# Six-axis spot-welding robot arm, 210 kg

**Who needs it and why**
- Car-body plants replacing floor-mounted robots that carry heavy spot-welding guns. The control cabinet is separate.

**Performance**
- Payload 210 kg at the tool face; reach 2,606 mm to the wrist centre.
- The gun may load the wrist with 1,200 N m about its tilting axis and 550 N m about the flange's own axis.
- Work stations all round the base, with no dead sector. The gun tilts at least 110° each way.
- At least 80°/s on the three main axes and 115°/s on the wrist axes.
- Repeatability ±0.1 mm. Two-shift duty.
- Hard stops on the main axes catch the loaded arm from full speed.

**Size and mass**
- 1,270 kg, the figure used in the plants' rigging plans.
- No taller than 2.4 m when parked with its forearm level.
- Base and its fixed connectors within a 600 x 800 mm floor plate.

**Must fit**
- Floor: eight M20 anchors on 356 x 456 mm, both ways round; M24 levelling screws on a 400 mm square; two 12 mm dowels on opposite corners of a 436 mm square.
- Tool face: rim, bore and threads of ISO 9409-1-125-6-M10, with two 8 H7 dowel holes on the 125 mm circle.
- Supply: 400 V three-phase through the cabinet.
- Gun services: 26 signal cores, two 12 mm air lines, two 19.5 mm water hoses. The welding cable is the user's and runs outside.

**Environment**
- Spatter, dust and water: IP54, wrist IP67. A leaking water joint must not wet the electrics.

**Business**
- 300 a year; factory cost up to €28,000 without cabinet.
- Maker: a machine builder with an iron foundry and machine shop. It can't finish hardened gear teeth, and there is no money for press tools or dies.

## Design

**What the gun asks of each joint**

The payload weighs 210 × 9.81 = 2,060 N. I split the reach into 320 mm from waist to shoulder, 1,050 mm from there to the elbow, and 1,236 mm from elbow to wrist centre (1,215 along, 230 up). J2 stops at 76° forward, so the lower arm is 1,082 mm long: 1,082 × sin 76° = 1,050. The tool face lies 343 mm further on. With the lower arm 76° forward, the payload acts about 2.62 m from the shoulder: 5,400 N m. With the links I estimate 13,350 N m. That number shapes the whole arm.

A 44 N m motor through a 200:1 reducer at 85% gives 7,480 N m continuously. Without help, J2 would need 79 N m from its motor, and the load would pass the reducer's 12,250 N m start-and-stop limit. A counterweight giving 6,300 N m from 0.6 m behind the shoulder would weigh about 1,100 kg, which the mass target rules out. So a spring balancer rocks behind the shoulder. Its trunnions lie 620 mm from J2 and its rod pin 215 mm. Three nested coil springs pull 14.2 kN with the arm upright and 29.5 kN at full stroke. There the lever is 214 mm, so the relief is 29.5 × 0.214 = 6.3 kN m. The worst remainder, near 50° forward, is an estimated 7,300 N m.

**One open arm, with the elbow drive at the elbow**

A parallel linkage would put the J3 motor and reducer, about 75 kg, down at the shoulder. But J3 swings 174°, which would bring a parallelogram within a few degrees of its dead line at both ends. I keep the drive at the elbow and let the balancer carry its weight. The payload asks 2,060 × 1.575 = 3,240 N m of J3, and with the links I estimate 5,300; the drive gives 44 × 180 × 0.85 = 6,730.

The J2 carrier holds the lower arm by sixteen M16 bolts on a 176 mm circle. At about 110 kN each and 0.12 friction they hold 16 × 110 × 0.12 × 0.088 = 18.6 kN m, against a 12.25 kN m peak.

**A waist that the harness can pass through**

J1 needs a clear centre, so its motor stands beside the axis. A 22-tooth pinion drives an 80-tooth gear on a hollow 41:1 reducer, and the leads rise through a 90 mm bore. The J1 drive works against no weight, only inertia. I estimate 3,800 kg m² at full stretch; the 7,840 N m peak gives 2.1 rad/s², so reaching 120°/s takes a second.

A fixed stop would leave a dead sector. The turret's pin meets a swinging lever instead, which lets J1 reach ±180°.

**Keeping the wrist hollow**

Wrist motors at the elbow would need concentric drive tubes through J4, just where the gun's lines must go. Of the wrist motors, I put only that of J4 there. The J5 and J6 motors lie crosswise in the forearm, 124 mm apart, which leaves 24 mm between their 100 mm frames. Spur trains in the two cheeks take their power to the wrist; J6 continues through a mitre pair and a hollow centre gear. The guard tubes leave 52 mm clear through J4 and 44 mm through J6.

The small motors give 8 N m. After 85% at the reducer and 98.5% at each mesh, J4 has 1,540 N m, J5 1,500 and J6 790. Bending J5 also turns the J6 train, which the controller must compensate.

**What the foundry makes, and what we buy**

The main links are ductile iron, sand-cast and milled. For equal stiffness in the same outline, aluminium needs walls about 2.4 times as thick, so it saves little mass. At 300 a year patterns are affordable, and the €28,000 aim decides against welded boxes, which would take more labour on every arm. Draft runs from a parting on each link, and cores form the rooms. Both forearm side covers are aluminium castings from one pattern, because their outline is symmetrical.

Brackets and lids are laser-cut mild steel, folded where needed, so there is no press tool. Pins, hubs and tubes are turned. Spur gears are 16MnCr5, hobbed and case-hardened; a gear shop hones the flanks, since we can't. The fastest mesh runs at π × 0.048 × 5,384/60 = 13.5 m/s.

Motors with brakes and absolute encoders come complete, as do the cycloidal reducers. The reducers' preloaded main bearings carry the joints, so the castings need no large bearing pairs of their own.

**Stops that may bend**

The J2 and J3 stop pins stand in deep sockets in the lower arm. Polyurethane sleeves cushion slow contact, then the pin's steel head meets a cast iron lug. The 48 mm J2 pin sees 98 kN at 60 mm from its socket, about 540 MPa; it yields near 650. In a crash it bends, absorbs only 4.1 of the 4.2 kJ and is renewed. The J1 pin is 42 mm.

**Leads and water**

Two 42 mm conduits and two bare hoses leave the turret, loop to the lower arm and climb to the elbow. The shoulder loop is 820 mm long between clamps, for an estimated bend radius of 149 mm, about 3.5 conduit diameters. The leads of the J1, J2, J5 and J6 motors are tied to brackets before their plugs, so those plugs don't take the twist of J1 and J4.

In the base, water enters through its own cast tunnel, which drains outside. Its couplings sit on a small separate plate that draws out with spare hose, so the joints are made and checked outside the base. Lip seals close the turning joints, and O-rings, gaskets or sealant the fixed ones.

**Building and servicing it**

The J1 reducer and centre gear go on the base, then the turret and its motor. The J2 reducer and lower arm follow. The elbow is built on the bench with its J4 gears and seals, then hung. The forearm's bolts are reached straight through the fork, before a cover shuts the motor bay. The finished wrist goes between the cheeks and two hubs are pushed in; motors, trains and covers close it. A press holds the balancer's springs while the rod's nuts go on, and the shell follows. Two jack screws hold its rod out while the pin goes in. The harness's clamps and the connector plate follow.

For service, the J1 to J4 motors draw out from outside. The J2 and J3 brakes leave with their motors, so the arm must first lie on a hard stop, run past its software limit at teaching speed. For J2 it lies on the forward stop with the forearm stretched out level. Even without the gun, the links' 13,350 − 5,400 = 7,950 N m then outweigh the balancer's 6,300. J3 must stay braked and nothing else may come off the arm meanwhile, or the balancer could throw it up. For J3 the gun comes off, the lower arm stands upright and the forearm lies on its lower stop. J4, J5 and J6 lose their brakes in the same way, so the gun must come off and the wrist hang straight down before work on them starts. A wrist motor needs its plugs taken off through the hatch, then its side cover and the neighbouring idler removed. Gauge holes and slots restore the joint zeros.

**Check against the brief**

- **Payload:** to be tested. It isn't shown that J2 holds it at the tool face: 7,300 N m against 7,480 is a 2% margin on an estimate, so the links' moment has to be worked out from weighed parts. The J4 reducer's bearings then carry about 3,000 N m of tilt, which is to be compared with the maker's limit and tested. A gun that uses the full 1,200 N m at the wrist has its mass 240 mm further out. It adds 490 N m, which misses J2's continuous rating by about 310, so it must not be held there indefinitely. This stays open: J2 needs a larger motor, unless its heating over the buyer's welding cycle proves low enough.
- **Reach:** met. With J2 at its 76° limit, the wrist centre gets 320 + 1,082 × sin 76° + 1,236 = 2,606 mm from the waist's axis. A lower arm of 1,050 mm would fall 31 mm short there. The longer one leaves J2 only 180 N m in hand.
- **Wrist loads:** met, 1,500 N m for tilting and 790 N m at the flange.
- **Stations all round and tilt:** met, ±180° and ±125°. With an outside welding cable, J6 must be held to ±125°.
- **Speeds:** met by the gearing, 120, 90 and 100°/s, then 140, 130 and 220°/s. With the full load they are to be tested: lifting it at 80°/s in J2's worst pose asks 7,300 × 1.4 / 0.85 = 12.0 kW of a 7 kW motor for a moment. Its torque curve must show 43 N m at 2,667 rpm, or the motor has to change.
- **Repeatability:** to be tested. The J1 mesh has 0.18 mm of backlash at 120 mm radius; through 41:1 that is about 0.11 mm of total play at the stretched tool.
- **Two-shift duty:** to be tested. Held at full stretch, J2 and J3 exceed the torque of their reducers' rated life, as J5 and J6 do at the gun's full wrist loads, though none passes its start-and-stop limit. Their life must be calculated for a real cycle, and larger reducers fitted if it falls short.
- **Hard stops:** J3 to be tested; J1 and J2 missed. The J2 pin takes an estimated 4.1 kJ of a crash of 4.2. At full stretch J1 brings 8.3 kJ and its pin takes about 4, enough only up to 80°/s. A speed limit in the cabinet could fail along with the control, so the J1 pin, lever and block must be made strong enough for the whole crash, and the J2 pin thicker to gain a margin. The castings that hold them have to be worked out again.
- **Mass:** missed. I estimate 1,360 kg, 7% over; the iron links and balancer are the price of stiffness and a smaller J2 drive. The rigging plans understate the lift, so no arm may be delivered until they carry its weighed mass. Will the buyer change them, or must I take about 90 kg out of the iron and give up stiffness?
- **Height:** met, 690 + 1,082 + 388 = 2,160 mm of 2,400.
- **Floor plate:** met, 532 x about 706 mm with fixed connectors, of 600 x 800.
- **Floor pattern, tool face and 400 V supply:** met. The base has eight 22 mm anchor holes on 356 x 456 mm, both ways round, M24 threads on a 400 mm square and two 12 mm dowel holes on a 436 mm one. The tool face has a 160 mm rim, an 80 mm bore, and six M10 threads and two reamed 8 mm holes on 125 mm. The motors are 400 V.
- **Gun services:** met to the elbow bracket, with 26 cores, two 12 mm air and two 19.5 mm water lines. The gun's own lines fill about 60% of the J6 bore, which leaves little for additions.
- **IP54, IP67 and leak separation:** to be tested.
- **Spatter:** open. The water hoses, the balancer's rod and the upper ends of the air, signal and J1 to J4 motor lines run bare, and still need covers.
- **Cost:** not costed. Iron castings, one side-cover pattern, laser-cut sheet and bought drives serve it, but parts and labour must be added up against the €28,000 before release.

The model that follows still has the weaker J1 and J2 stops. I won't release it until both are put right, the rigging mass and the J2 motor are settled, the spatter covers are added and the cost is known.

design.py (build123d, millimetres) builds the pieces and their assembly, and ends with product, the parts list, where each made piece names the folder of its shop programs. Its other words: bodies: what moves as one, the first standing still; joins: how the copies of a body hold; joints: a tree, each at 0 in the pose drawn; stops: copies that meet at the end of a range; loops: pins that close a linkage; couples: gears, screws, belts and cables; followers: pushed along until they touch; springs: their two ends; cables: drawn only; order: each copy with the way it comes from, and how far; show: about six seconds of the product at work; stands: false if it is held, hung or bolted down; mounted: what a wall, door or bench holds; pushed: stays until it is moved on; yearly: how many are made in a year; spec: the ratings, loads, sizes and flows of such a product; drives: what moves each axis; tools: tool points with their payload; unit: two parts of one bought reducer or screw; tolerances: datums, sizes and fits that matter, by piece. Part 1 of 5:

FILE: design.py
"""Six-axis spot-welding arm: 210 kg payload, 2,606 mm reach, with a hollow forearm and wrist and a spring balancer."""

import math
from bisect import bisect
from functools import cache
from itertools import accumulate
from typing import NamedTuple

from build123d import *


# ---------------------------------------------------------------- axes

J2_AHEAD, J2_HIGH = 320, 690
ARM_LENGTH = 1082  # J2 to J3; at J2's forward limit it still gives 1050 of reach
FOREARM_RISE, FOREARM_LENGTH = 230, 1215  # J3 to the wrist centre
NOSE_LENGTH = 343  # wrist centre to the tool face
J2_FORWARD, J2_BACK, J3_DOWN, J3_UP = 76, 64, 74, 100
OVERRUN = 2  # degrees from a software limit to its buffer
HUB_Y = -160  # both carrier faces on the lower arm
BALANCER_Y = -280
BALANCER_TILT, TRUNNION_REACH, LUG_REACH = 6.6, 620, 215  # with the arm upright, trunnion and rod pin lie in line with J2
STOCK, DRAFT = 3, 1.5  # on the machined faces of castings; degrees
NIP, CUP_NIP = 0.01, 0.02  # by which the K7 seat of a ball bearing and the N7 seat of a drawn cup lie under their size
END_FLOAT = 0.5  # behind the outer ring of a centre gear's bearing, since the reducer locates the gear

UP, DOWN, FRONT, REAR, FAR, NEAR = (0, 0, 1), (0, 0, -1), (1, 0, 0), (-1, 0, 0), (0, 1, 0), (0, -1, 0)
UPRIGHT = Plane((0, 0, 0), x_dir=UP, z_dir=FAR)  # for bodies that are lofted upward and parted across Y
CUT = Mode.SUBTRACT


def polar(radius, angle):
    return radius * math.cos(math.radians(angle)), radius * math.sin(math.radians(angle))


def facing(origin, out):
    """The plane through origin that faces out; its x runs along X, or along Y if it faces front or rear."""
    return Plane(origin, x_dir=FAR if out[0] else FRONT, z_dir=out)


def on(plane, spots, z=0):
    return [plane.from_local_coords((u, v, z)) for u, v in spots]


def spaced(count, first=None):
    """Angles at even steps, by default astride the x axis."""
    return tuple((180 / count if first is None else first) + 360 * k / count for k in range(count))


def around(plane, circle, angles, z=0):
    return on(plane, [polar(circle / 2, a) for a in angles], z)


def corners(u, v):
    return [(u, v), (-u, v), (-u, -v), (u, -v)]


def rod(d, plane, z0, z1):
    return Solid.make_cylinder(d / 2, z1 - z0, plane.offset(z0))


def block(x0, x1, y0, y1, z0, z1):
    return Solid.make_box(x1 - x0, y1 - y0, z1 - z0, Plane((x0, y0, z0)))


def spun(profile, plane=Plane.XY):
    """The solid that a profile of (radius, z) gives about the plane's normal."""
    return Solid.revolve(Face(Wire.make_polygon([(r, 0, z) for r, z in profile])), 360, Axis.Z).moved(plane.location)


# ---------------------------------------------------------------- machined features

PITCH = {3: 0.5, 4: 0.7, 5: 0.8, 6: 1, 8: 1.25, 10: 1.5, 12: 1.75, 16: 2, 24: 3}
CLEAR = {3: 3.4, 4: 4.5, 5: 5.5, 6: 6.6, 8: 9, 10: 11, 12: 13.5, 16: 17.5}
HEAD = {3: 5.5, 4: 7, 5: 8.5, 6: 10, 8: 13, 10: 16, 12: 18, 16: 24}
POINT = 0.3  # height of a drill's point, in diameters


class Holes(NamedTuple):
    """Like holes with their mouths at `at`, facing `out`. depth: of the thread or the full diameter."""

    at: list
    out: tuple
    d: float
    depth: float
    kind: str = "drill"  # or tap, ream
    through: bool = False
    fine: float = 0  # a fine thread's pitch

    @property
    def pitch(self):
        return self.fine or PITCH[self.d]

    @property
    def drill(self):
        return round(self.d - self.pitch + 0.01, 1) if self.kind == "tap" else self.d - 0.2 if self.kind == "ream" else self.d

    @property
    def drilled(self):
        return self.depth + (0 if self.through else 3 * self.pitch if self.kind == "tap" else 0.5 if self.kind == "ream" else 0)

    def tools(self):
        profile = [(0, 1), (self.d / 2, 1), (self.d / 2, -self.depth)]
        if self.drilled > self.depth:
            profile += [(self.drill / 2, -self.depth), (self.drill / 2, -self.drilled)]
        tool = spun([*profile, (0, -self.drilled - (0 if self.through else POINT * self.drill))])
        return [tool.moved(Plane(p, z_dir=self.out).location) for p in self.at]


class Seat(NamedTuple):
    """A round milled seat: its floor lies at `at`, and all within d is cleared `high` above it. Inside `inner` the casting is open already."""

    at: tuple
    out: tuple
    d: float
    high: float
    inner: float = 0
    lead: float = 0  # the lead-in chamfer of a bore that fits

    def tools(self):
        r, top = self.d / 2, self.high
        mouth = [(r, top - self.lead), (r + self.lead, top)] if self.lead else [(r, top)]
        return [spun([(0, 0), (r, 0), *mouth, (0, top)], facing(self.at, self.out))]


class Pad(NamedTuple):
    """A milled flat with round corners, centred on `at` and cleared `high` above it; `land` wide if it is only a frame."""

    at: tuple
    out: tuple
    wide: float
    long: float
    high: float
    corner: float = 10
    land: float = 0

    def tools(self):
        outline = Wire.make_rect(self.wide, self.long)
        outline = outline.fillet_2d(self.corner, outline.vertices())
        return [Solid.extrude(Face(outline), (0, 0, self.high)).moved(facing(self.at, self.out).location)]


def tools(features):
    return [tool for feature in features for tool in feature.tools()]


def plugs(at, out, depth):
    """Ports for DIN 906 M8 x 1 plugs, right through a wall."""
    return Holes(at, out, 8, depth, "tap", True, 1)


def radial(plane, radius, angle, z=0):
    """The mouth and the direction of a hole that points at the plane's axis."""
    return around(plane, 2 * radius, [angle], z), tuple(around(plane, 2, [angle])[0] - plane.origin)


def zero_slot(at, out, long):
    """A joint is at zero when a 4 mm blade drops into the slots of both its links."""
    return Pad(at, out, long, 4, 5, 1.9)


class Round(NamedTuple):
    """A turned piece from z = start on: (diameter, where it ends) for each step outside and in the bore, and (diameter, from, to) for each groove."""

    start: float
    outside: list
    bore: list = ()
    edge: float = 0.5
    grooves: list = ()
    recesses: list = ()  # grooves in the bore

    def groove_tools(self):
        return [spun([(d / 2, z0), (edge, z0), (edge, z1), (d / 2, z1)]) for rows, edge in ((self.grooves, 300), (self.recesses, 1)) for d, z0, z1 in rows]

    def profile(self):
        """(radius, z) round the half section, with every outside corner chamfered."""

        def stairs(steps):
            ends = [self.start, *(z for _, z in steps)]
            return [(d / 2, z) for k, (d, _) in enumerate(steps) for z in ends[k : k + 2]]

        sharp = stairs(self.outside) + stairs(self.bore or [(0, self.outside[-1][1])])[::-1]
        broken = []
        for before, corner, after in zip(sharp[-1:] + sharp, sharp, sharp[1:] + sharp[:1]):
            a, b = Vector(before) - Vector(corner), Vector(after) - Vector(corner)
            size = min(self.edge, a.length / 2.5, b.length / 2.5)
            if corner[0] and a.cross(b).Z < 0 and size > 0.15:
                broken += [(round(p.X, 3), round(p.Y, 3)) for p in (Vector(corner) + way.normalized() * size for way in (a, b))]
            else:
                broken.append(corner)
        return broken


def half_section(profile):
    with BuildSketch(Plane.XZ) as sketch:
        Polygon(*profile, align=None)
    return sketch.sketch


def outline(plane, points):
    """A sketch through points (u, v) or (u, v, corner radius)."""
    if sum(a[0] * b[1] - a[1] * b[0] for a, b in zip(points, points[1:] + points[:1])) < 0:
        points = points[::-1]
    bends = []
    for before, corner, after in zip(points[-1:] + points, points, points[1:] + points[:1]):
        at, radius = Vector(corner[:2]), corner[2] if len(corner) > 2 else 0
        a, b = (Vector(before[:2]) - at).normalized(), (Vector(after[:2]) - at).normalized()
        setback = radius / math.tan(math.radians(a.get_angle(b)) / 2)
        bends.append((at + a * setback, -a, at + b * setback))
    with BuildSketch(plane) as sketch:
        with BuildLine():
            for (start, way, end), following in zip(bends, bends[1:] + bends[:1]):
                if start != end:
                    TangentArc(start, end, tangent=way)
                Line(end, following[0])
        make_face()
    return sketch.sketch


def drafted(plane, points, long):
    """A boss with that outline on the plane, which widens by the draft for `long` behind it."""
    root = outline(plane.offset(-long), points).face().outer_wire().offset_2d(long * math.tan(math.radians(DRAFT)), Kind.INTERSECTION)
    return Solid.extrude_taper(Face(root), plane.z_dir * long, DRAFT)


# ---------------------------------------------------------------- sculpted bodies


def cross_section(x, y0, y1, z0, z1, n, mid, slope):
    """The outline across X at x: y0 to y1 wide at the parting `mid`, z0 to z1 high. n: 2 an ellipse, 6 nearly square, (above, below). Both halves lean in by the draft."""
    y, half, edges = (y0 + y1) / 2, (y1 - y0) / 2, []
    for high, power in zip((z1 - mid, z0 - mid), n):
        lean = min(slope * abs(high) * min(2 * (power - 2), 1), 0.6 * half)
        turns = [k * math.pi / 400 for k in range(401)]
        rise = [abs(math.sin(t)) ** (2 / power) if 0 < k < 400 else 0 for k, t in enumerate(turns)]
        fine = [Vector(x, y + (half - lean * r) * math.copysign(abs(math.cos(t)) ** (2 / power), math.cos(t)), mid + high * r) for t, r in zip(turns, rise)]
        run = [0, *accumulate((b - a).length for a, b in zip(fine, fine[1:]))]
        spots = [(bisect(run, s := run[-1] * k / 20) - 1, s) for k in range(1, 20)]
        points = [fine[0], *(fine[i] + (fine[i + 1] - fine[i]) * ((s - run[i]) / (run[i + 1] - run[i])) for i, s in spots), fine[-1]]
        ways = [Vector(0, -lean, way * high).normalized() * (run[-1] / 20) for way in (1, -1)]
        edges.append(Edge.make_spline(points, ways, parameters=list(range(21)), scale=False))
    return Wire(edges)


def closing(row, depth, how):
    """Rows that close an end over depth, as a "dome" or as a "barrel" about z."""
    x, y0, y1, z0, z1, above, below, mid = row
    y, rows = (y0 + y1) / 2, []
    for f in (0.12, 0.2, 0.3, 0.4, 0.5, 0.6, 0.7, 0.8, 0.87, 0.93, 0.97, 0.99, 1):
        fz = f if how == "dome" else 1 - (1 - f) ** 4 * 1.3
        rows.append((x + depth * (1 - math.sqrt(1 - f * f)), y + (y0 - y) * f, y + (y1 - y) * f, mid + (z0 - mid) * fz, mid + (z1 - mid) * fz, above, below, mid))
    return rows


def evened(rows, count):
    """Rows at even steps, on curves that pass through the given ones and never overshoot them."""
    steps = [math.hypot(b[0] - a[0], max(abs(v - u) for u, v in zip(a[1:5], b[1:5]))) for a, b in zip(rows, rows[1:])]
    rates = [[(v - u) / h for u, v in zip(a, b)] for a, b, h in zip(rows, rows[1:], steps)]
    slopes = [rates[0], *([2 * p * q / (p + q) if p * q > 0 else 0 for p, q in zip(a, b)] for a, b in zip(rates, rates[1:])), rates[-1]]
    out = []
    for i in range(count):
        s, k = i * sum(steps) / (count - 1), 0
        while k < len(steps) - 1 and s > steps[k]:
            s, k = s - steps[k], k + 1
        t, h = s / steps[k], steps[k]
        out.append([(1 + 2 * t) * (1 - t) ** 2 * a + t * (1 - t) ** 2 * h * p + t * t * (3 - 2 * t) * b + t * t * (t - 1) * h * q for a, b, p, q in zip(rows[k], rows[k + 1], slopes[k], slopes[k + 1])])
    return out


def sculpted(rows, at, wall=0, mid=0, start=None, end=None, count=24):
    """A smooth solid along the x of `at` through rows (x, y0, y1, z0, z1, n), or with `wall` the room inside it. start, end: (depth, how) closes that end."""
    rows = [(*r[:5], *(r[5] if isinstance(r[5], tuple) else (r[5], r[5])), mid) for r in rows]
    beside = lambda rows: [(rows[max(k - 1, 0)], rows[min(k + 1, len(rows) - 1)]) for k in range(len(rows))]
    rows = [(r[0], *(r[i] + wall * math.hypot(1, (b[i] - a[i]) / (b[0] - a[0])) * (1 if i % 2 else -1) for i in range(1, 5)), *r[5:]) for r, (a, b) in zip(rows, beside(rows))]
    if start:
        rows = closing((rows[0][0] + wall, *rows[0][1:]), start[0] - wall, start[1]) + rows[1:]
    if end:
        rows = rows[:-1] + closing((rows[-1][0] - wall, *rows[-1][1:]), wall - end[0], end[1])[::-1]
    rows = evened(rows, count)
    steep = [min(math.hypot(1, max(abs(b[1] - a[1]), abs(b[2] - a[2])) / (b[0] - a[0])), 4) for a, b in beside(rows)]
    return Solid.make_loft([at * cross_section(*r[:5], r[5:7], mid, math.tan(math.radians(DRAFT)) * s) for r, s in zip(rows, steep)])


def inset(points, by):
    """Points of a smooth, anticlockwise outline, each moved inward."""
    moved = []
    for before, (u, v), after in zip(points[-1:] + points, points, points[1:] + points[:1]):
        way = ((Vector(u, v) - Vector(before)).normalized() + (Vector(after) - Vector(u, v)).normalized()).normalized()
        moved.append((u - way.Y * by, v + way.X * by))
    return moved


def curve(points, by=0, z=0):
    run = [0, *accumulate(math.dist(a, b) for a, b in zip(points, points[1:] + points[:1]))]
    return Wire([Edge.make_spline([Vector(u, v, z) for u, v in inset(points, by)], periodic=True, parameters=run)])


def pillow(points, levels, at=Plane.XY):
    """A smooth outline lofted through levels (height, inset)."""
    return Solid.make_loft([at * curve(points, by, z) for z, by in levels], ruled=len(levels) == 2)


def dome_levels(z, by, high, wide):
    """The levels of a pillow whose edge is a quarter ellipse."""
    return [(z + high * s, by + wide * (1 - c)) for c, s in (polar(1, a) for a in range(0, 91, 15))]


def oval(plane, wide, long, z0, z1, draft=6):
    """An oval boss with draft, wide x long at its top z1."""
    grown = (z1 - z0) * math.tan(math.radians(draft))
    return Solid.make_loft([Wire([Edge.make_ellipse(wide / 2 + g, long / 2 + g, plane.offset(z))]) for z, g in ((z0, grown), (z1, 0))], ruled=True)


# ---------------------------------------------------------------- what the bought drives ask of the links


class Reducer(NamedTuple):
    """A two-stage cycloidal reducer. z = 0 is the face that its case is bolted on, and the carrier faces +z. Sizes after the makers' catalogues"""

    across: float
    flange: float
    pilot: float
    back: float
    carrier: float
    face: float
    bore: float
    screws: tuple  # thread, circle, angles, length: through the case
    bolts: tuple  # the same for the carrier
    through: bool  # the carrier's bolts go in from its back
    dowel: tuple  # circle and angle of the pin that clocks the link on the carrier
    ratio: float


J1_REDUCER = Reducer(440, 39, 360, 36, 340, 65, 171, (16, 410, spaced(16), 65), (16, 290, range(120, 440, 20), 110), True, (290, 10), 41)
J2_REDUCER = Reducer(325, 30, 284, 50, 240, 90, 61, (12, 305, spaced(16), 50), (16, 176, spaced(16), 140), True, (140, 0), 200)
J3_REDUCER = Reducer(295, 25, 252, 50, 215, 75, 61, (12, 274, spaced(16), 45), (16, 176, spaced(16), 130), True, (140, 0), 180)
J4_REDUCER = Reducer(250, 25, 205, 35, 180, 49, 101, (10, 230, spaced(12), 45), (12, 152, spaced(12), 50), False, (152, 0), 71)
J5_REDUCER = Reducer(190, 20, 150, 29, 125, 43, 31, (8, 172, spaced(12), 35), (12, 92, spaced(12), 45), False, (68, 0), 141)
J6_REDUCER = Reducer(224, 46, 176, 26, 160, 52, 83, (8, 205, spaced(12), 60), (10, 120, spaced(8), 80), True, (120, 0), 32)
PILOT_LONG, CARRIER_DOWEL = 14, (8, 20)
DIAMOND_NIP = 0.02  # by which the p6 shank of a diamond pin lies over its reamed hole
CARRIER_DIAMOND = (7.92, 1.6, 6)  # the dowel's free half is a diamond (diameter, land, width): it clocks the link and leaves the centring to the pilot
GAUGE_D = 10  # J1, J2 and J3 are at zero when a gauge pin goes into the reamed holes of both links
TUBE_FLANGE, TUBE_SCREW, TUBE_SCREWS = 5, (4, 12), spaced(6)  # of the guard tubes


class Motor(NamedTuple):
    """An AC servo motor with brake and encoder. z = 0 is its flange's face, and the shaft points to +z."""

    frame: float
    pilot: float
    circle: float
    screw: int
    flange: float
    lengths: tuple  # to the back of housing, brake and encoder
    cap: float
    shaft: float
    shaft_long: float
    key: tuple  # width, height, depth in the shaft
    tapped: int


LARGE_MOTOR = Motor(180, 114.3, 200, 12, 18, (250, 298, 345), 96, 35, 79, (10, 8, 5), 12)
WAIST_MOTOR = LARGE_MOTOR._replace(lengths=(210, 258, 305))
SMALL_MOTOR = Motor(100, 95, 115, 8, 10, (150, 210, 244), 76, 24, 32.5, (8, 7, 4), 8)
MOTOR_PILOT_LONG = 7


def case_holes(reducer, plane):
    thread, circle, angles, length = reducer.screws
    return Holes(around(plane, circle, angles), tuple(plane.z_dir), thread, length - reducer.flange + 2 * PITCH[thread], "tap")


def carrier_holes(reducer, plane, depth):
    thread, circle, angles, _ = reducer.bolts
    return Holes(around(plane, circle, angles, reducer.face), tuple(-plane.z_dir), thread, depth, "tap")


def dowel_hole(reducer, plane):
    """In the link that is bolted on the carrier."""
    circle, angle = reducer.dowel
    return Holes(around(plane, circle, [angle], reducer.face), tuple(-plane.z_dir), CARRIER_DOWEL[0], CARRIER_DOWEL[1] / 2 + 1, "ream")


def tube_threads(d, z):
    """For the flange of a guard tube."""
    return Holes(around(Plane.XY, d + 10, TUBE_SCREWS, z), UP, TUBE_SCREW[0], 9, "tap")


def motor_holes(motor, plane, depth, through=False):
    return Holes(around(plane, motor.circle, spaced(4)), tuple(-plane.z_dir), motor.screw, depth, "tap", through)


def reducer_seats(reducer, plane, across, high=STOCK + 1):
    """The face for a reducer's case, and the bore for its pilot."""
    out, cored = tuple(plane.z_dir), reducer.pilot - 2 * STOCK
    return [Seat(tuple(plane.origin), out, across, high, cored), Seat(tuple(plane.offset(-PILOT_LONG - 1).origin), out, reducer.pilot, PILOT_LONG + 1, cored, 1)]


# ---------------------------------------------------------------- base

BASE_HIGH, BASE_TOP_R, BASE_FOOT_R, BASE_WALL = 201, 222, 240, 18
FOOT_HIGH, FOOT_R = 33, 38
ANCHOR_NEAR, ANCHOR_FAR, LEVELLING, DOWELS = 178, 228, 200, 218
RIB_ANGLE, RIB_REACH, RIB_HIGH = 26, 288, 160
BEAD_R, BEAD_HIGH, HAUNCH_FRONT = 244, 12, -250  # round the foot, and between the connector box and its neck
BOX_REAR, BOX_FRONT, BOX_WIDE, BOX_HIGH, BOX_WALL = -388, -283, 420, 190, 14
NECK_WIDE, NECK_HIGH = 260, 152
LEDGE_Z, SEAL_COVER_D, SEAL_COVER_PILOT, SEAL_COVER_CIRCLE = 140, 364, 322, 344
STOP_X, STOP_BLOCK, BLOCK_AHEAD = -328, (90, 208, 70), 3  # the lever's pivot, the block, and its middle from the pivot
NECK_ROOM, NECK_Z, ROOM_CORNER = (NECK_WIDE - 2 * BOX_WALL - 10, 103), 76.5, 14
TIE_BAR_X, TIE_BAR_Z, TIE_BAR_D = -264, 44, 14  # the harness is lashed to it
# A cast tunnel takes the water hoses and their couplings past the electrics; it ends against the bung, and drains outside
TUNNEL_WIDE, TUNNEL_TOP, TUNNEL_WALL, TUNNEL_END, TUNNEL_CORNER = 82, 80, 8, -238, 10
J1_PLANE = facing((0, 0, BASE_HIGH), UP)
BOX_PLANE = facing((BOX_REAR, 0, BOX_HIGH / 2), REAR)
ANCHORS = [*corners(ANCHOR_NEAR, ANCHOR_FAR), *corners(ANCHOR_FAR, ANCHOR_NEAR)]
PLATE_SCREWS = [*((u, v) for u in (-180, -90, 0, 90, 180) for v in (-83, 83)), (-195, 0), (195, 0)]
STOP_SCREWS, STOP_DOWELS, POST_D = [(-22, -42), (-22, 42), (14, -84), (14, 84)], [(-22, -84), (-22, 84)], 16
STOP_PLANE = facing((STOP_X, 0, BOX_HIGH), UP)
J1_DRAIN = radial(Plane.XY, 227, 135, LEDGE_Z + 14)  # the grease leaves through the wall, just over the seal cover

BASE_FOOT = [Seat((0, 0, 0), DOWN, 2 * BEAD_R + 10, STOCK + 1, 400), *(Seat((x, y, 0), DOWN, 224, STOCK + 1) for x, y in corners(184, 184)), Pad((-300, 0, 0), DOWN, 204, BOX_WIDE + 16, STOCK + 1),
             Seat((0, 0, LEDGE_Z), DOWN, SEAL_COVER_D + 4, STOCK + 1, SEAL_COVER_PILOT - 6), Seat((0, 0, LEDGE_Z + 8), DOWN, SEAL_COVER_PILOT, 8, SEAL_COVER_PILOT - 6, 1)]
BASE_TOP = [*reducer_seats(J1_REDUCER, J1_PLANE, 2 * BASE_TOP_R + 6), *(Seat((x, y, FOOT_HIGH - 3), UP, 42, 4) for x, y in ANCHORS),
            Pad((STOP_X + BLOCK_AHEAD, 0, BOX_HIGH), UP, STOP_BLOCK[0] + 16, STOP_BLOCK[1] + 16, STOCK + 1)]
BASE_REAR = [Pad(tuple(BOX_PLANE.origin), REAR, BOX_WIDE + 10, BOX_HIGH + 14, STOCK + 1)]
BASE_HOLES = {
    "anchors": Holes(on(Plane.XY, ANCHORS, FOOT_HIGH - 3), UP, 22, FOOT_HIGH, through=True),
    "levelling": Holes(on(Plane.XY, corners(LEVELLING, LEVELLING), FOOT_HIGH), UP, 24, FOOT_HIGH, "tap", True),
    "dowels": Holes(on(Plane.XY, corners(DOWELS, DOWELS)[::2], FOOT_HIGH), UP, 12, FOOT_HIGH + 1, "ream", True),
    "reducer": case_holes(J1_REDUCER, J1_PLANE),
    "seal cover": Holes(around(Plane.XY, SEAL_COVER_CIRCLE, spaced(8), LEDGE_Z), DOWN, 8, 13, "tap"),
    "plate": Holes(on(BOX_PLANE, PLATE_SCREWS), REAR, 6, 13, "tap"),
    "stop": Holes(on(STOP_PLANE, STOP_SCREWS), UP, 16, BOX_WALL + 8, "tap", True),
    "stop dowels": Holes(on(STOP_PLANE, STOP_DOWELS), UP, POST_D, BOX_WALL + 9, "ream", True),
    "earth": Holes([(ANCHOR_FAR + FOOT_R, y, 50) for y in (-16, 16)], FRONT, 8, 52, "tap", True),
    "grease way": Holes(*J1_DRAIN, 7, 70, through=True),
    "grease": Holes(*J1_DRAIN, 8, 12, "tap", fine=1),
    "weep": Holes([(0, BEAD_R, 7)], FAR, 8, 42, through=True),  # for water that comes down the guard tube
    "zero": Holes([(0, BASE_TOP_R + 2, BASE_HIGH - 11)], FAR, GAUGE_D, 13, "ream"),
}


@cache
def base_skin():
    with BuildPart() as skin:
        revolve(half_section([(0, -STOCK), (BASE_FOOT_R, -STOCK), (BASE_TOP_R + 3, BASE_HIGH - 30), (BASE_TOP_R, BASE_HIGH + STOCK), (0, BASE_HIGH + STOCK)]))
        revolve(half_section([(0, -STOCK), (BEAD_R + 0.5, -STOCK), (BEAD_R, BEAD_HIGH - 4), (BEAD_R - 8, BEAD_HIGH + 2), (0, BEAD_HIGH + 2)]))
        # four feet, each between two ribs
        reach = ANCHOR_FAR + FOOT_R
        foot = outline(Plane.XY.offset(-STOCK), [(100, 100), (190, 100), (reach, 118, 18), (reach, 222, 30), (222, reach, 30), (118, reach, 18), (100, 190)])
        foot = extrude(foot, FOOT_HIGH + STOCK, dir=UP, taper=2, mode=Mode.PRIVATE)
        foot = foot.fillet(4, foot.edges().group_by(Axis.Z)[-1])
        rib = Solid.make_loft([Wire.make_polygon([(200, -t, z), (r, -t, z), (r, t, z), (200, t, z)]) for r, t, z in ((RIB_REACH, 10, -STOCK), (BASE_TOP_R, 6, RIB_HIGH))])
        for quarter in spaced(4, 0):
            add([foot.rotate(Axis.Z, quarter), rib.rotate(Axis.Z, quarter + RIB_ANGLE), rib.rotate(Axis.Z, quarter - RIB_ANGLE)])
        # connector box, its neck and the web between the rear feet
        with BuildSketch(Plane.XY.offset(-STOCK)):
            with Locations((BOX_FRONT, 0)):
                RectangleRounded(160, BOX_WIDE, 24, align=(Align.MAX, Align.CENTER))
        box = extrude(amount=BOX_HIGH + STOCK - 1, taper=1.5, mode=Mode.PRIVATE)
        add(box.fillet(10, box.edges().group_by(Axis.Z)[-1]) & block(BOX_REAR - STOCK, 0, -300, 300, -10, 300))
        haunch = lambda z, front, wide: Wire.make_polygon([(x, side * y, z) for side in (1, -1) for x, y in ((BOX_FRONT - 14, wide), (front, NECK_WIDE / 2 - 12))[::side]])
        add(Solid.make_loft([haunch(-STOCK, HAUNCH_FRONT, 204), haunch(NECK_HIGH - 4, HAUNCH_FRONT - 5, 199), haunch(BOX_HIGH - 6, BOX_FRONT - 8, 192)], ruled=True))
        for wide, high in ((NECK_WIDE, NECK_HIGH), (BOX_WIDE - 14, FOOT_HIGH - 6)):
            neck = extrude(outline(Plane.XY.offset(-STOCK), [(x - 240, y) for x, y in corners(80, wide / 2)]), high + STOCK, dir=UP, taper=2, mode=Mode.PRIVATE)
            add(neck.fillet(8, neck.edges().group_by(Axis.Z)[-1]))
        extrude(outline(STOP_PLANE.offset(-12), [(x, y, 8) for x, y in corners(STOP_BLOCK[0] / 2 - BLOCK_AHEAD, STOP_BLOCK[1] / 2 + 4)]), 12 + STOCK, dir=UP, taper=2)
        # earthing boss
        add(block(200, reach, -32, 32, 27, 73))
    return skin.part


def tunnel_section(wall, floor):
    half, top, corner = TUNNEL_WIDE / 2 + wall, TUNNEL_TOP + wall, TUNNEL_CORNER + wall
    return [(-half, floor), (half, floor), (half, top, corner), (-half, top, corner)]


@cache
def base_room():
    pilot, ledge = J1_REDUCER.pilot / 2 - STOCK, SEAL_COVER_PILOT / 2 - STOCK
    with BuildPart() as room:
        revolve(half_section([(0, -30), (204, -30), (204, 14), (BASE_FOOT_R - BASE_WALL - 3, 22), (BASE_TOP_R - BASE_WALL + 6, 118), (196, LEDGE_Z - STOCK), (ledge, LEDGE_Z - STOCK), (ledge, LEDGE_Z + 21),
                              (pilot, LEDGE_Z + 21), (pilot, BASE_HIGH + 30), (0, BASE_HIGH + 30)]))
        for x0, x1, size, z in ((BOX_REAR - 30, BOX_FRONT - BOX_WALL - 5, (BOX_WIDE - 56, BOX_HIGH - 44), BOX_HIGH / 2 + 1), (BOX_REAR, -140, NECK_ROOM, NECK_Z)):
            with BuildSketch(facing((x0, 0, z), FRONT)):
                RectangleRounded(*size, ROOM_CORNER)
            extrude(amount=x1 - x0)
        add(rod(TIE_BAR_D, facing((TIE_BAR_X, 0, TIE_BAR_Z), FAR), -NECK_WIDE / 2, NECK_WIDE / 2), mode=CUT)
        mouth, floor = Plane.YZ.offset(BOX_REAR - STOCK), NECK_Z - NECK_ROOM[1] / 2
        extrude(outline(mouth, tunnel_section(TUNNEL_WALL, floor - 5)), TUNNEL_END - mouth.origin.X, dir=FRONT, mode=CUT)
        extrude(outline(mouth.offset(-1), tunnel_section(0, floor)), TUNNEL_END - mouth.origin.X + 2, dir=FRONT)
    return room.part


@cache
def base_casting():
    with BuildPart() as base:
        add(base_skin())
        add(base_room(), mode=CUT)
        # reliefs under the levelling screws
        add([spun([(0, -10), (18, -10), (15, 8), (0, 8)], Plane(p)) for p in corners(LEVELLING, LEVELLING)], mode=CUT)
    return base.part


@cache
def make_base():
    with BuildPart() as base:
        add(base_casting())
        add(tools([*BASE_FOOT, *BASE_TOP, *BASE_REAR]), mode=CUT)
        add(tools(BASE_HOLES.values()), mode=CUT)
    return base.part


# ---------------------------------------------------------------- turret

TURRET_FOOT, TURRET_WALL, TURRET_FLOOR, GEAR_ROOF, GEAR_ROOM_D = 262, 18, 290, (322, 340), 254
TURRET_ROWS = [  # z, rear, front, near, far, fullness
    (259, -219, 219, -219, 219, 2), (300, -228, 250, -226, 240, 2.1), (357, -238, 303, -232, 276, 2.5), (420, -242, 362, -234, 296, 2.9), (500, -242, 414, -230, 300, 3),
    (590, -236, 456, -220, 288, 3), (690, -220, 490, -205, 258, 3.2), (790, -200, 500, -190, 212, 3.2), (880, -190, 500, -180, 160, 3.2)]
TURRET_BACK = [(-270, 410), (-140, 450), (-10, 565), (110, 722)]  # the rim of the bowl, up to the J2 barrel
TOWER_R, TOWER_END, TOWER_REAR, DECK_Z, MOTOR_POCKET_R = 172, 216, 45, 398, 147
RIB_TOP, RIB_FRONT, RIB_BLEND = 385, 70, 60  # a rib joins the far ear to the tower's wall, which runs out into it in a radius
J2_PLANE = facing((J2_AHEAD, HUB_Y + J2_REDUCER.face, J2_HIGH), NEAR)
ADAPTER_BACK, ADAPTER_THICK, ADAPTER_D, ADAPTER_PILOT, ADAPTER_CIRCLE = 80, 28, 256, 210, 236  # the motor adapters of J2 and J3
J1_MODULE, J1_PINION_TEETH, J1_GEAR_TEETH, J1_GEAR_Z = 3, 22, 80, (286, 316)
J1_MOTOR_PLANE = facing((0, J1_MODULE * (J1_PINION_TEETH + J1_GEAR_TEETH) / 2, 395), DOWN)
J1_BEARING, J1_TUBE_D, J1_TUBE_SEAT = (120, 150, 16), 100, 358  # a 61824 is pressed on the centre gear and slides into the roof
STOP_PIN_X, STOP_PIN_D, STOP_PIN_Z = 255, 42, (222, 292, 372)  # its tip, and the mouth and the floor of its socket
STOP_BOSS_X, STOP_BOSS_HALF, STOP_BOSS_TOP = 205, 58, 408  # round the socket, inside the bowl
TRUNNION = (J2_AHEAD - polar(TRUNNION_REACH, BALANCER_TILT)[0], BALANCER_Y, J2_HIGH - polar(TRUNNION_REACH, BALANCER_TILT)[1])
EAR_R, EAR_INSIDE, EAR_OUTSIDE, EAR_BORE, CAP_CIRCLE = 68, 174, 208, 70, 92
EAR_TIP = [(TRUNNION[0] + u, TRUNNION[2] + v, EAR_R - 2) for u, v in (polar(EAR_R / math.cos(math.radians(41)), a) for a in (177, 95))]
NEAR_EAR = [*EAR_TIP, (22, 446, 30), (64, 352, 8), (-180, 352, 16), (-198, 311, 8), (-218, 311, 10), (-250, 450, 150)]
# The far ear stands on the bowl's floor and on the gear chamber, and thickens toward its foot
FAR_EAR = [*EAR_TIP, (-165, 597, 100), (-108, 400, 200), (-100, TURRET_FLOOR - 5), (-192, TURRET_FLOOR - 5), (-250, 450, 150)]
FAR_EAR_FOOT = [(-62, TURRET_FLOOR - 5), (-62, 400, 60), (BALANCER_Y + EAR_OUTSIDE + STOCK, 545, 60)]
SHELF_Z, SHELF_BEAM, CONDUIT_SLOT = 374, (342, 386), (-150, 399, 140, 48)
CLAMP_SPAN, CLAMP_STEP, CLAMP_STANDOFF = 60, 28, 70  # the stand-off gives the hoses and conduits room to bend
EAR_FACE = BALANCER_Y - EAR_OUTSIDE - STOCK
EAR_CLAMP = facing((-2, EAR_FACE - CLAMP_STANDOFF, 410), NEAR).rotated((0, -107, 0))
CAP_PLANES = [facing(TRUNNION, out).offset(EAR_OUTSIDE) for out in (NEAR, FAR)]
CLAMP_SCREWS = corners(CLAMP_SPAN / 2, CLAMP_STEP / 2)
CLAMP_PLATE, CLAMP_PLATE_SCREWS = 6, [(u, v) for u in (-32, 32) for v in (34, 56)]  # it carries the ear's clamp, and stands on two ribs
EAR_RIBS = EAR_CLAMP.offset(-CLAMP_PLATE)
LIFT_PADS, LIFT_PAD_Y = (-112, 112), {NEAR: -252, FAR: 276}  # for the fork brackets
TOWER_FACE, J2_GAUGE = J2_PLANE.origin.Y - STOCK, (190, 70)
NOSE_BLOCKS = {-226: [(124, 290), (230, 312, 8), (230, 369, 8), (124, 369)], -196: [(70, 345), (124, 300), (255, 330), (303, 375), (303, DECK_Z + 6), (70, DECK_Z + 6)]}
TURRET_BRACKET, TURRET_BRACKET_SCREWS = facing((-96, 0, GEAR_ROOF[1]), UP), [(-14, -12), (-14, 12)]  # for the leads of J1 and J2
TIE_BOSSES = [*around(J2_PLANE, 390, [-68], 15), Vector(265, -202, 380)]


class Buffer(NamedTuple):
    """A stop pin that stands deep in a boss of the lower arm, at `reach` and `angle` from its joint. Its sleeve cushions a run at teaching speed, and then its head meets a lug.
    Lengths run from the boss's face, which lies at y = `mouth`; the lug ends `gap` short of that face."""

    reach: float
    angle: float
    mouth: float
    boss: float
    sunk: float
    core: float
    sleeve: tuple  # diameter, length
    head: tuple
    gap: float
    screw: tuple

    @property
    def half(self):
        """From the pin to its lug at the software limit, in degrees."""
        return math.degrees(math.asin(self.sleeve[0] / 2 / self.reach)) + OVERRUN

    def face(self, z):
        x, up = polar(self.reach, self.angle)
        return facing((x, self.mouth, z + up), FAR)


# The pins bear the drives' peak torque and the weight unharmed (J2: 98 kN, 540 MPa; J3: 77 kN, 600 MPa; they yield at 650). In a crash at full load, reach and speed they bend
# at their sockets' mouths and so take its energy (J2: only 4.1 of 4.2 kJ, at 14 kN m, over 17 degrees; J3: 1.6 kJ at 5.8 kN m, over 16 degrees), and are then renewed
J2_BUFFER = Buffer(198, 102, HUB_Y, 100, 85, 48, (66, 50), (60, 20), 30, (12, 130))
J3_BUFFER = Buffer(195, 282, HUB_Y + 15, 84, 53, 36, (60, 27), (52, 16), 4, (12, 90))


def stop_lug(plane, buffer, swing, clear, reach=216):
    """A buttress on a joint's barrel, from the parting to the buffer, which meets it after that swing. It lies outside the diameter `clear`."""
    side = math.copysign(1, swing)
    tip = facing((plane.origin.X, buffer.mouth + buffer.gap, plane.origin.Z), NEAR).rotated((0, -buffer.angle - swing - side * buffer.half, 0))
    with BuildPart() as lug:
        add(drafted(tip, [(150, 0), (reach, 0), (reach, side * 16), (reach - 26, side * 64), (150, side * 94), (126, side * 77)], -tip.origin.Y))
        add(rod(clear, plane, STOCK, 200), mode=CUT)
    return lug.part


def gauge_rib(plane, radius, angle):
    """The rib on a joint's barrel that guides the gauge pin."""
    return drafted(plane.offset(STOCK).rotated((0, -angle, 0)), [(150, -14), (radius + 12, -12, 10), (radius + 12, 12, 10), (150, 14)], STOCK - plane.origin.Y)


def gauge_hole(plane, radius, angle):
    return Holes(around(plane, 2 * radius, [angle], STOCK), NEAR, GAUGE_D, STOCK + 1 - plane.origin.Y, "ream", True)


def rear_port(reducer, plane, barrel, angle):
    """The grease port behind the reducer of J2 or J3; the lower arm has the ports in front of it."""
    return plugs(*radial(plane, barrel, angle, -reducer.back), barrel + 2 + STOCK - reducer.pilot / 2)


def motor_pocket(plane):
    """The profile of the cored rooms of J2 or J3 behind the reducer: through the wall, and round the motor."""
    wall, seat = 55, ADAPTER_BACK + STOCK
    return [(ADAPTER_PILOT / 2 - STOCK, -wall), (ADAPTER_PILOT / 2 - STOCK, -seat), (ADAPTER_D / 2, -seat), (ADAPTER_D / 2 + 2, 2 - ADAPTER_BACK), (MOTOR_POCKET_R, 2 - ADAPTER_BACK), (MOTOR_POCKET_R + 7, -400), (0, -400)]


def joint_room(reducer, plane):
    cored = reducer.pilot / 2 - STOCK
    return spun([(0, 30), (cored, 30), (cored, -55), *motor_pocket(plane)], plane)


def adapter_seats(plane):
    floor = plane.offset(-ADAPTER_BACK)
    return [Seat(tuple(floor.origin), FAR, ADAPTER_D + 6, STOCK + 1, ADAPTER_PILOT - 6), Seat(tuple(floor.offset(10).origin), FAR, ADAPTER_PILOT, 10, ADAPTER_PILOT - 6, 1)]


def adapter_holes(plane):
    return Holes(around(plane, ADAPTER_CIRCLE, spaced(8), -ADAPTER_BACK), FAR, 10, 15, "tap")


J1_FACE = BASE_HIGH + J1_REDUCER.face
J1_BEARING_SEAT = GEAR_ROOF[0] + J1_BEARING[2]
TURRET_UNDER = [Seat((0, 0, TURRET_FOOT), DOWN, 452, STOCK + 1, 250), Seat((0, 0, J1_FACE), DOWN, J1_REDUCER.carrier, J1_FACE - TURRET_FOOT, 250, 1),
                Seat((0, 0, J1_BEARING_SEAT + END_FLOAT), DOWN, J1_BEARING[1] + 0.02, J1_BEARING[2] + END_FLOAT, J1_TUBE_D - 6, 1), Seat((0, 0, GEAR_ROOF[1]), DOWN, J1_BEARING[1] - 7, 2, J1_TUBE_D - 6),
                Seat((0, 0, J1_TUBE_SEAT + STOCK + 1), DOWN, J1_TUBE_D, J1_TUBE_SEAT + STOCK + 1 - GEAR_ROOF[1], J1_TUBE_D - 6),
                Seat((STOP_PIN_X, 0, STOP_PIN_Z[1]), DOWN, 56, 30, STOP_PIN_D - 6)]
STOP_SOCKET = [Seat((STOP_PIN_X, 0, STOP_PIN_Z[2] - STOCK - 1), DOWN, STOP_PIN_D, STOP_PIN_Z[2] - STOP_PIN_Z[1] - STOCK - 1, STOP_PIN_D - 6, 1), Seat((STOP_PIN_X, 0, STOP_PIN_Z[2]), DOWN, STOP_PIN_D, STOCK + 1)]
J1_TUBE_FACE = Seat((0, 0, J1_TUBE_SEAT), UP, J1_TUBE_D + 24, 6)
J1_TUBE_MOUTH = Seat((0, 0, J1_TUBE_SEAT - 2), UP, J1_TUBE_D, 2, lead=1)  # a lead-in for the guard tube's O-ring
TURRET_TOP = [Pad(tuple(J1_MOTOR_PLANE.origin), UP, 190, 190, STOCK + 1, 24), Seat(tuple(J1_MOTOR_PLANE.offset(8).origin), UP, LARGE_MOTOR.pilot, 8, 84, 1)]
TURRET_NEAR = [*reducer_seats(J2_REDUCER, J2_PLANE, 332), Seat(tuple(CAP_PLANES[0].origin), NEAR, 112, STOCK + 1, EAR_BORE - 6),
               Seat(tuple(CAP_PLANES[0].offset(-35).origin), NEAR, EAR_BORE, 35, EAR_BORE - 6, 1)]
TURRET_FAR_EAR = [Seat(tuple(CAP_PLANES[1].origin), FAR, 112, STOCK + 1, EAR_BORE - 6), Seat(tuple(CAP_PLANES[1].offset(-35).origin), FAR, EAR_BORE, 35, EAR_BORE - 6, 1)]
TURRET_FAR = adapter_seats(J2_PLANE)
TURRET_HOLES = {
    "carrier": carrier_holes(J1_REDUCER, J1_PLANE, 28),
    "dowel": dowel_hole(J1_REDUCER, J1_PLANE),
    "tube": tube_threads(J1_TUBE_D, J1_TUBE_SEAT),
    "grease": plugs([(-90, y, GEAR_ROOF[1]) for y in (-40, 40)], UP, 20),
    "motor": motor_holes(LARGE_MOTOR, J1_MOTOR_PLANE, 24),
    "stop pin": Holes([(STOP_PIN_X, 0, STOP_PIN_Z[2])], DOWN, 12, 20, "tap"),
    "reducer": case_holes(J2_REDUCER, J2_PLANE),
    "J2 grease": rear_port(J2_REDUCER, J2_PLANE, TOWER_R + 1.5, -40),
    "J1 zero": Holes([(0, 228, TURRET_FOOT + 12)], FAR, GAUGE_D, 15, "ream"),
    "J2 zero": gauge_hole(J2_PLANE, *J2_GAUGE),
    "lead bracket": Holes(on(TURRET_BRACKET, TURRET_BRACKET_SCREWS), UP, 5, 10, "tap"),
    "ties": Holes(TIE_BOSSES, NEAR, 8, 12, "tap"),
    "adapter": adapter_holes(J2_PLANE),
    "near cap": Holes(around(CAP_PLANES[0], CAP_CIRCLE, spaced(12)), NEAR, 6, 35, "tap", True),
    "far cap": Holes(around(CAP_PLANES[1], CAP_CIRCLE, spaced(12)), FAR, 6, 35, "tap", True),
    "clamps": Holes(on(EAR_RIBS, CLAMP_PLATE_SCREWS), NEAR, 6, 12, "tap"),
    **{f"{side} lifting": Holes([(x, LIFT_PAD_Y[out], z) for x in LIFT_PADS for z in (287, 327)], out, 12, 20, "tap") for side, out in (("near", NEAR), ("far", FAR))},
}


@cache
def turret_lugs():
    return [stop_lug(J2_PLANE, J2_BUFFER, swing, J2_REDUCER.across + 11) for swing in (-J2_FORWARD, J2_BACK)]


def turret_barrel():
    return spun([(0, TOWER_FACE), (TOWER_R, TOWER_FACE), (TOWER_R + 2, 0), (TOWER_R - 2.5, TOWER_END), (0, TOWER_END)], facing((J2_AHEAD, 0, J2_HIGH), FAR))


def trunnion_core():
    return rod(EAR_BORE - 6, facing(TRUNNION, NEAR), -230, 230)


@cache
def near_ear():
    """The outer of the two ears that carry the balancer, on its shelf."""
    inside = facing((0, BALANCER_Y - EAR_INSIDE, 0), NEAR)
    with BuildPart() as ear:
        add(drafted(facing((0, EAR_FACE, 0), NEAR), NEAR_EAR, -EAR_FACE))
        fillet(ear.faces().sort_by(Axis.Y)[0].edges(), 5)
        extrude(outline(inside, [(-400, SHELF_Z), (-76, SHELF_Z), (-66, SHELF_BEAM[1]), (100, SHELF_BEAM[1]), (100, 720), (-400, 720)]), 500, dir=FAR, mode=CUT)
        add(drafted(inside.offset(4), [(-200, SHELF_BEAM[0]), (52, SHELF_BEAM[0], 6), (46, 360), (-200, 360)], -inside.origin.Y))  # it bears the twist of the ear
        add(Solid.make_loft([Wire.make_polygon([(-t, y, z), (t, y, z), (t, y, 356), (-t, y, 356)]) for t, y, z in ((6, EAR_FACE + 20, 354), (13, -205, 272))]))
        add([drafted(EAR_RIBS, [(side * 32 + u, 44 + v, 5) for u, v in corners(7, 20)], CLAMP_STANDOFF) for side in (1, -1)])
    return ear.part


@cache
def far_ear():
    with BuildPart() as ear:
        inside, face = BALANCER_Y + EAR_INSIDE, BALANCER_Y + EAR_OUTSIDE + STOCK
        extrude(outline(facing((0, inside, 0), NEAR), FAR_EAR), FAR_EAR_FOOT[0][0] - inside, dir=FAR)
        fillet(ear.faces().sort_by(Axis.Y)[0].edges(), 5)
        extrude(outline(Plane.YZ, [*FAR_EAR_FOOT, (face, 720), (inside, 720), (inside, FAR_EAR_FOOT[0][1])]), -400, mode=Mode.INTERSECT)
        add([trunnion_core(), rod(GEAR_ROOM_D, Plane.XY, 230, GEAR_ROOF[0])], mode=CUT)
    return ear.part

@cache
def turret_skin():
    """A flaring bowl that rises to the J2 barrel. All on it is drafted from the parting at y = 0."""
    with BuildPart() as skin:
        add(sculpted(TURRET_ROWS, UPRIGHT, count=16))
        with BuildSketch(facing((J2_AHEAD, -100, J2_HIGH), NEAR)):
            with BuildLine():
                rim = Spline(*[(x - J2_AHEAD, z - J2_HIGH) for x, z in TURRET_BACK], polar(TOWER_R - 7, 128), tangents=[(1, 0.15), (1, 0.8)])
                Polyline(rim @ 1, (0, -15), (300, -15), (300, 300), (-600, 300), (-600, (rim @ 0).Y), rim @ 0)
            make_face()
        extrude(amount=-420, mode=CUT)
        extrude(outline(facing((0, 120, 0), NEAR), [(-160, 470), (124, 540, 70), (132, 800), (-160, 800)]), 200, dir=FAR, mode=CUT)  # the J1 motor's way in
        # the blocks beside the nose, and the deck that the lower arm swings over
        add([drafted(facing((0, y, 0), NEAR), points, -y - 20) for y, points in NOSE_BLOCKS.items()])
        extrude(outline(Plane.YZ, [(TOWER_FACE, DECK_Z), (TOWER_FACE, 900), (-300, 900), (-300, DECK_Z - 6)]), 600, both=True, mode=CUT)
        add(block(-300, TOWER_REAR, -300, BALANCER_Y + EAR_INSIDE, SHELF_Z - 2, 900), mode=CUT)
        add([turret_barrel(), *turret_lugs(), gauge_rib(J2_PLANE, *J2_GAUGE), near_ear()])
        # lifting pads, bosses for cable ties, and the boss of the J1 stop pin
        add([drafted(facing((x, y, 311), out), [(u, v, 12) for u, v in corners(14, 44)], 110) for out, y in LIFT_PAD_Y.items() for x in LIFT_PADS])
        add([spun([(0, -18), (11, -18), (9, 0), (0, 0)], facing(p, NEAR)) for p in TIE_BOSSES])
        add(oval(facing((STOP_PIN_X + 2, 0, 0), DOWN), 68, 130, -376, STOCK - STOP_PIN_Z[1], 2))
    return skin.part


def tower_rib(wall):
    """As thick as the far ear, it stands on the gear chamber under the harness, and clears the guard tube's flange and the grease plug. `wall` is the far face of the tower's wall."""
    rear, top = FAR_EAR[-2][0], RIB_TOP + 2 * RIB_BLEND
    with BuildPart() as rib:
        extrude(outline(facing((0, wall, 0), NEAR), [(rear, TURRET_FLOOR), (rear, RIB_TOP), (TOWER_REAR, RIB_TOP, RIB_BLEND), (TOWER_REAR, top), (RIB_FRONT, top), (RIB_FRONT, TURRET_FLOOR)]),
                wall - BALANCER_Y - EAR_INSIDE, dir=NEAR)
        add([rod(J1_TUBE_D + 30, Plane.XY, 200, top), block(rear, 0, FAR_EAR_FOOT[0][0], 0, 200, top)], mode=CUT)
    return rib.part


@cache
def turret_rooms():
    """What is cored: the gear chamber with the stop pin's socket, the J2 barrel, the holes in the near ear, and the bowl."""
    with BuildPart() as gears:
        add([rod(GEAR_ROOM_D, Plane.XY, 230, GEAR_ROOF[0]), rod(J1_BEARING[1] - 6, Plane.XY, 230, J1_BEARING_SEAT - STOCK), rod(J1_TUBE_D - 6, Plane.XY, 230, J1_TUBE_SEAT + STOCK),
             rod(84, J1_MOTOR_PLANE, -STOCK, 118), rod(STOP_PIN_D - 6, Plane((STOP_PIN_X, 0, 0)), 270, STOP_PIN_Z[2] - STOCK)])
    with BuildPart() as ears:
        with BuildSketch(facing((CONDUIT_SLOT[0], EAR_FACE - 5, CONDUIT_SLOT[1]), NEAR)):
            SlotOverall(*CONDUIT_SLOT[2:])
        extrude(amount=-50)
        add(trunnion_core())
    with BuildPart() as bowl:
        add(sculpted(TURRET_ROWS, UPRIGHT, TURRET_WALL, count=16))
        wall = TOWER_FACE + TURRET_WALL + 3
        add([block(-300, 300, -300, 300, 200, TURRET_FLOOR), rod(348, Plane.XY, 200, GEAR_ROOF[1]), rod(J1_BEARING[1] + 26, Plane.XY, 200, J1_TUBE_SEAT + STOCK),
             turret_barrel(), rod(2 * TOWER_R - 12, J2_PLANE, -400, 0), block(250, 600, -400, 400, J2_HIGH, 900), block(STOP_BOSS_X, 400, -STOP_BOSS_HALF, STOP_BOSS_HALF, 200, STOP_BOSS_TOP), turret_lugs()[1],
             block(TOWER_REAR, 600, -300, wall, DECK_Z - 20, 900), block(TOWER_REAR, 600, TOWER_FACE, wall, 200, 900)], mode=CUT)
        add(tower_rib(wall), mode=CUT)
        # the J1 motor's pedestal has a lobe for each screw
        add(drafted(J1_MOTOR_PLANE.offset(-STOCK).rotated((180, 0, 0)), [(*polar(142, a), 20) if a % 90 else (*polar(68, a), 30) for a in spaced(8, 0)], 115), mode=CUT)
    return gears.part, joint_room(J2_REDUCER, J2_PLANE), ears.part, bowl.part


@cache
def turret_casting():
    with BuildPart() as turret:
        add(turret_skin())
        for room in turret_rooms():
            add(room, mode=CUT)
        add(far_ear())
    return turret.part


@cache
def make_turret():
    with BuildPart() as turret:
        add(turret_casting())
        add(tools([*TURRET_UNDER, *STOP_SOCKET, J1_TUBE_FACE, J1_TUBE_MOUTH, *TURRET_TOP, *TURRET_NEAR, *TURRET_FAR_EAR, *TURRET_FAR]), mode=CUT)
        add(tools(TURRET_HOLES.values()), mode=CUT)
    return turret.part


# ---------------------------------------------------------------- lower arm, about J2

ARM_WALL, ARM_PARTING, ARM_INSIDE, ARM_OUTSIDE, ARM_FULL = 15, -200, -165, -350, (4, 8)
ARM_ROWS = [(z, rear, front, outside, ARM_INSIDE, ARM_FULL) for z, rear, front, outside in (
    (-62, -240, 156, ARM_OUTSIDE), (8, -252, 183, ARM_OUTSIDE), (45, -238, 196, ARM_OUTSIDE), (111, -160, 216, ARM_OUTSIDE), (179, -105, 229, ARM_OUTSIDE), (250, -80, 237, ARM_OUTSIDE),
    (350, -73, 231, ARM_OUTSIDE), (435, -74, 221, ARM_OUTSIDE), (520, -77, 207, ARM_OUTSIDE), (688, -94, 180, ARM_OUTSIDE), (825, -141, 156, -349), (893, -166, 149, -343),
    (995, -184, 149, -320), (1232, -172, 153, -280))]
ARM_TOP = (170, "barrel")
HUB_R, HUB_FLOOR, CLAMP_PAD_Y = 174, -205, -214
SCOOP = [(-168, -56), (-129, -25), (-63, 2), (8, 13), (91, 10), (157, 8), (215, 34)]
POCKET = [(-3, 122), (-66, 104), (-119, 56), (-140, 0), (-134, -52), (-102, -118), (-50, -186), (12, -216), (78, -180), (118, -108), (130, -30), (114, 46), (66, 102)]
LUG = (*polar(-LUG_REACH, BALANCER_TILT),)
LUG_R, LUG_INSIDE, EYE_GAP, ROD_PIN_D, ROD_PIN_LONG, ROD_PIN_CIRCLE = 53, -222, 58, 40, 118, 64
LUG_PLANE = facing((LUG[0], ARM_OUTSIDE, LUG[1]), NEAR)
ARM_PADS, ARM_PAD_Y = [(55, 129), (20, 800)], -358
ARM_WINDOWS = [(74, 400), (42, 692)]
ARM_CLAMPS = [facing((8, CLAMP_PAD_Y, z), NEAR) for z in (-66, ARM_LENGTH - 100)]
ARM_J2, ARM_J3 = facing((0, HUB_Y + J2_REDUCER.face, 0), NEAR), facing((0, HUB_Y + J3_REDUCER.face, ARM_LENGTH), NEAR)
J3_GAUGE, BUFFER_FLOOR = (180, 255), 11
BUFFERS = {J2_BUFFER: J2_BUFFER.face(0), J3_BUFFER: J3_BUFFER.face(ARM_LENGTH)}

ARM_INNER = [*(seat for z, reducer in ((0, J2_REDUCER), (ARM_LENGTH, J3_REDUCER)) for seat in (
                 Seat((0, HUB_Y + 5, z), FAR, reducer.carrier + 44, STOCK + 1, 120), Seat((0, HUB_Y, z), FAR, reducer.carrier, 5, 120, 1))),
             *(Seat(tuple(face.origin), FAR, buffer.boss + 4, STOCK + 1) for buffer, face in BUFFERS.items())]
ARM_SOCKETS = [seat for buffer, face in BUFFERS.items() for seat in (
    Seat(tuple(face.offset(STOCK + 1 - buffer.sunk).origin), FAR, buffer.core, buffer.sunk - STOCK - 1, buffer.core - 6, 1), Seat(tuple(face.offset(-buffer.sunk).origin), FAR, buffer.core, STOCK + 1))]
ARM_OUTER = [*(Pad((x, ARM_PAD_Y, z), NEAR, 120, 52, STOCK + 1) for x, z in ARM_PADS), Seat(tuple(LUG_PLANE.origin), NEAR, 84, STOCK + 1, ROD_PIN_D - 6),
             Seat(tuple(LUG_PLANE.offset(-ROD_PIN_LONG).origin), NEAR, ROD_PIN_D, ROD_PIN_LONG, ROD_PIN_D - 6, 1)]
ARM_HOLES = {
    "J2": carrier_holes(J2_REDUCER, ARM_J2, 28),
    "J3": carrier_holes(J3_REDUCER, ARM_J3, 28),
    "J2 dowel": dowel_hole(J2_REDUCER, ARM_J2),
    "J3 dowel": dowel_hole(J3_REDUCER, ARM_J3),
    "zeros": Holes([(polar(*gauge)[0], ARM_INSIDE, z + polar(*gauge)[1]) for z, gauge in ((0, J2_GAUGE), (ARM_LENGTH, J3_GAUGE))], FAR, GAUGE_D, 8, "ream"),
    "grease": plugs([(x, HUB_FLOOR, z) for x in (-44, 44) for z in (-14, ARM_LENGTH)], NEAR, 36),
    "J2 buffer": Holes([ARM_SOCKETS[1].at], FAR, J2_BUFFER.screw[0], BUFFER_FLOOR + 1, "tap", True),
    "J3 buffer": Holes([ARM_SOCKETS[3].at], FAR, J3_BUFFER.screw[0], BUFFER_FLOOR + 1, "tap", True),
    "pin flange": Holes(around(LUG_PLANE, ROD_PIN_CIRCLE, spaced(8)), NEAR, 5, 12, "tap"),
    "pads": Holes([(x + step, ARM_PAD_Y, z) for x, z in ARM_PADS for step in (-40, 0, 40)], NEAR, 10, 14, "tap"),
    "clamps": Holes([p for plane in ARM_CLAMPS for p in on(plane, CLAMP_SCREWS)], NEAR, 6, 11.5, "tap"),
}


def under_scoop(lift=0):
    with BuildSketch(facing((0, -100, 0), NEAR)) as sketch:
        with BuildLine():
            edge = Spline(*[(x, z + lift) for x, z in SCOOP])
            Polyline(edge @ 1, (215, -250), (-300, -250), (-300, LUG[1] + lift), (LUG[0], LUG[1] + lift), edge @ 0)
        make_face()
    return sketch.sketch


def clamp_pad(plane):
    return outline(plane, [(u, v, 8) for u, v in corners(40, 25)])


def buffer_bosses():
    """Each is thickest at the parting."""
    bosses = []
    for buffer, face in BUFFERS.items():
        r, parting, back = buffer.boss / 2, ARM_PARTING - buffer.mouth, -buffer.sunk - BUFFER_FLOOR
        bosses.append(spun([(0, back), (r, back), (r + 2, parting), (r, STOCK), (0, STOCK)], face))
    return bosses


@cache
def arm_skin():
    with BuildPart() as skin:
        add(sculpted(ARM_ROWS, UPRIGHT, mid=ARM_PARTING, end=ARM_TOP, count=40))
        extrude(under_scoop(), 300, dir=NEAR, mode=CUT)
        # hubs, with a raised face for each carrier
        hub = spun([(0, HUB_FLOOR), (HUB_R, HUB_FLOOR), (HUB_R - 1, ARM_INSIDE + 3), (0, ARM_INSIDE + 3)], facing((0, 0, 0), FAR))
        add(hub.fillet(10, hub.edges().filter_by(GeomType.CIRCLE)))
        for z, reducer in ((0, J2_REDUCER), (ARM_LENGTH, J3_REDUCER)):
            r = reducer.carrier / 2 + 18
            add(spun([(0, -190), (r + 3, -190), (r, HUB_Y + 5 + STOCK), (0, HUB_Y + 5 + STOCK)], facing((0, 0, z), FAR)))
        add([spun([(0, -12), (58, -12), (62, 12), (0, 12)], facing((0, HUB_Y, z), FAR)) for z in (0, ARM_LENGTH)], mode=CUT)
        # the balancer's lug, accessory pads and buffer bosses
        lug = rod(2 * LUG_R, LUG_PLANE, ARM_OUTSIDE - LUG_INSIDE - 6, STOCK)
        add(lug.fillet(6, lug.edges().sort_by(Axis.Y)[:1]))
        add([oval(facing((x, 0, z), NEAR), 112, 44, 336, STOCK - ARM_PAD_Y) for x, z in ARM_PADS])
        add(buffer_bosses())
        extrude(clamp_pad(ARM_CLAMPS[0]), 19, dir=FAR)
    return skin.part


@cache
def arm_room():
    with BuildPart() as room:
        add(sculpted(ARM_ROWS[:-1], UPRIGHT, ARM_WALL, ARM_PARTING, count=30))
        extrude(under_scoop(18), 300, dir=NEAR, mode=CUT)
        add([block(-300, -140, -400, -100, -100, 300), rod(270, facing((0, 0, 0), NEAR), 100, -HUB_FLOOR + 2), rod(284, facing((0, 0, ARM_LENGTH), NEAR), 100, 400),
             *buffer_bosses(), *(block(x - 54, x + 54, -400, -328, z - 16, z + 16) for x, z in ARM_PADS)], mode=CUT)
        # the pocket at the top, the conduits' way in at the bottom, and two windows in the inner wall
        add(pillow(POCKET, [(-HUB_FLOOR, 7), (380, -4)], facing((0, 0, ARM_LENGTH), NEAR)))
        extrude(clamp_pad(ARM_CLAMPS[1]), 19, dir=FAR, mode=CUT)
        add(buffer_bosses()[1], mode=CUT)
        extrude(outline(Plane.XY.offset(-20), [(8 + u, -273 + v, 20) for u, v in corners(44, 62)]), 80, dir=UP)
        with BuildSketch(facing((0, ARM_INSIDE + 25, 0), NEAR)):
            with Locations(*ARM_WINDOWS):
                SlotOverall(116, 76, rotation=90)
        extrude(amount=70)
    return room.part


def socket_cores():
    """The buffers' sockets are cored, to keep their bosses sound."""
    return [rod(buffer.core - 6, face, STOCK - buffer.sunk, STOCK + 20) for buffer, face in BUFFERS.items()]


@cache
def arm_casting():
    with BuildPart() as arm:
        add(arm_skin())
        add([arm_room(), *socket_cores()], mode=CUT)
        add([block(-300, LUG[0] + 50, BALANCER_Y - EYE_GAP / 2, BALANCER_Y + EYE_GAP / 2, -100, 200), block(-300, -HUB_R - 4, LUG_INSIDE, -100, -100, 200)], mode=CUT)
        add(rod(ROD_PIN_D - 6, LUG_PLANE, -140, 20), mode=CUT)
    return arm.part
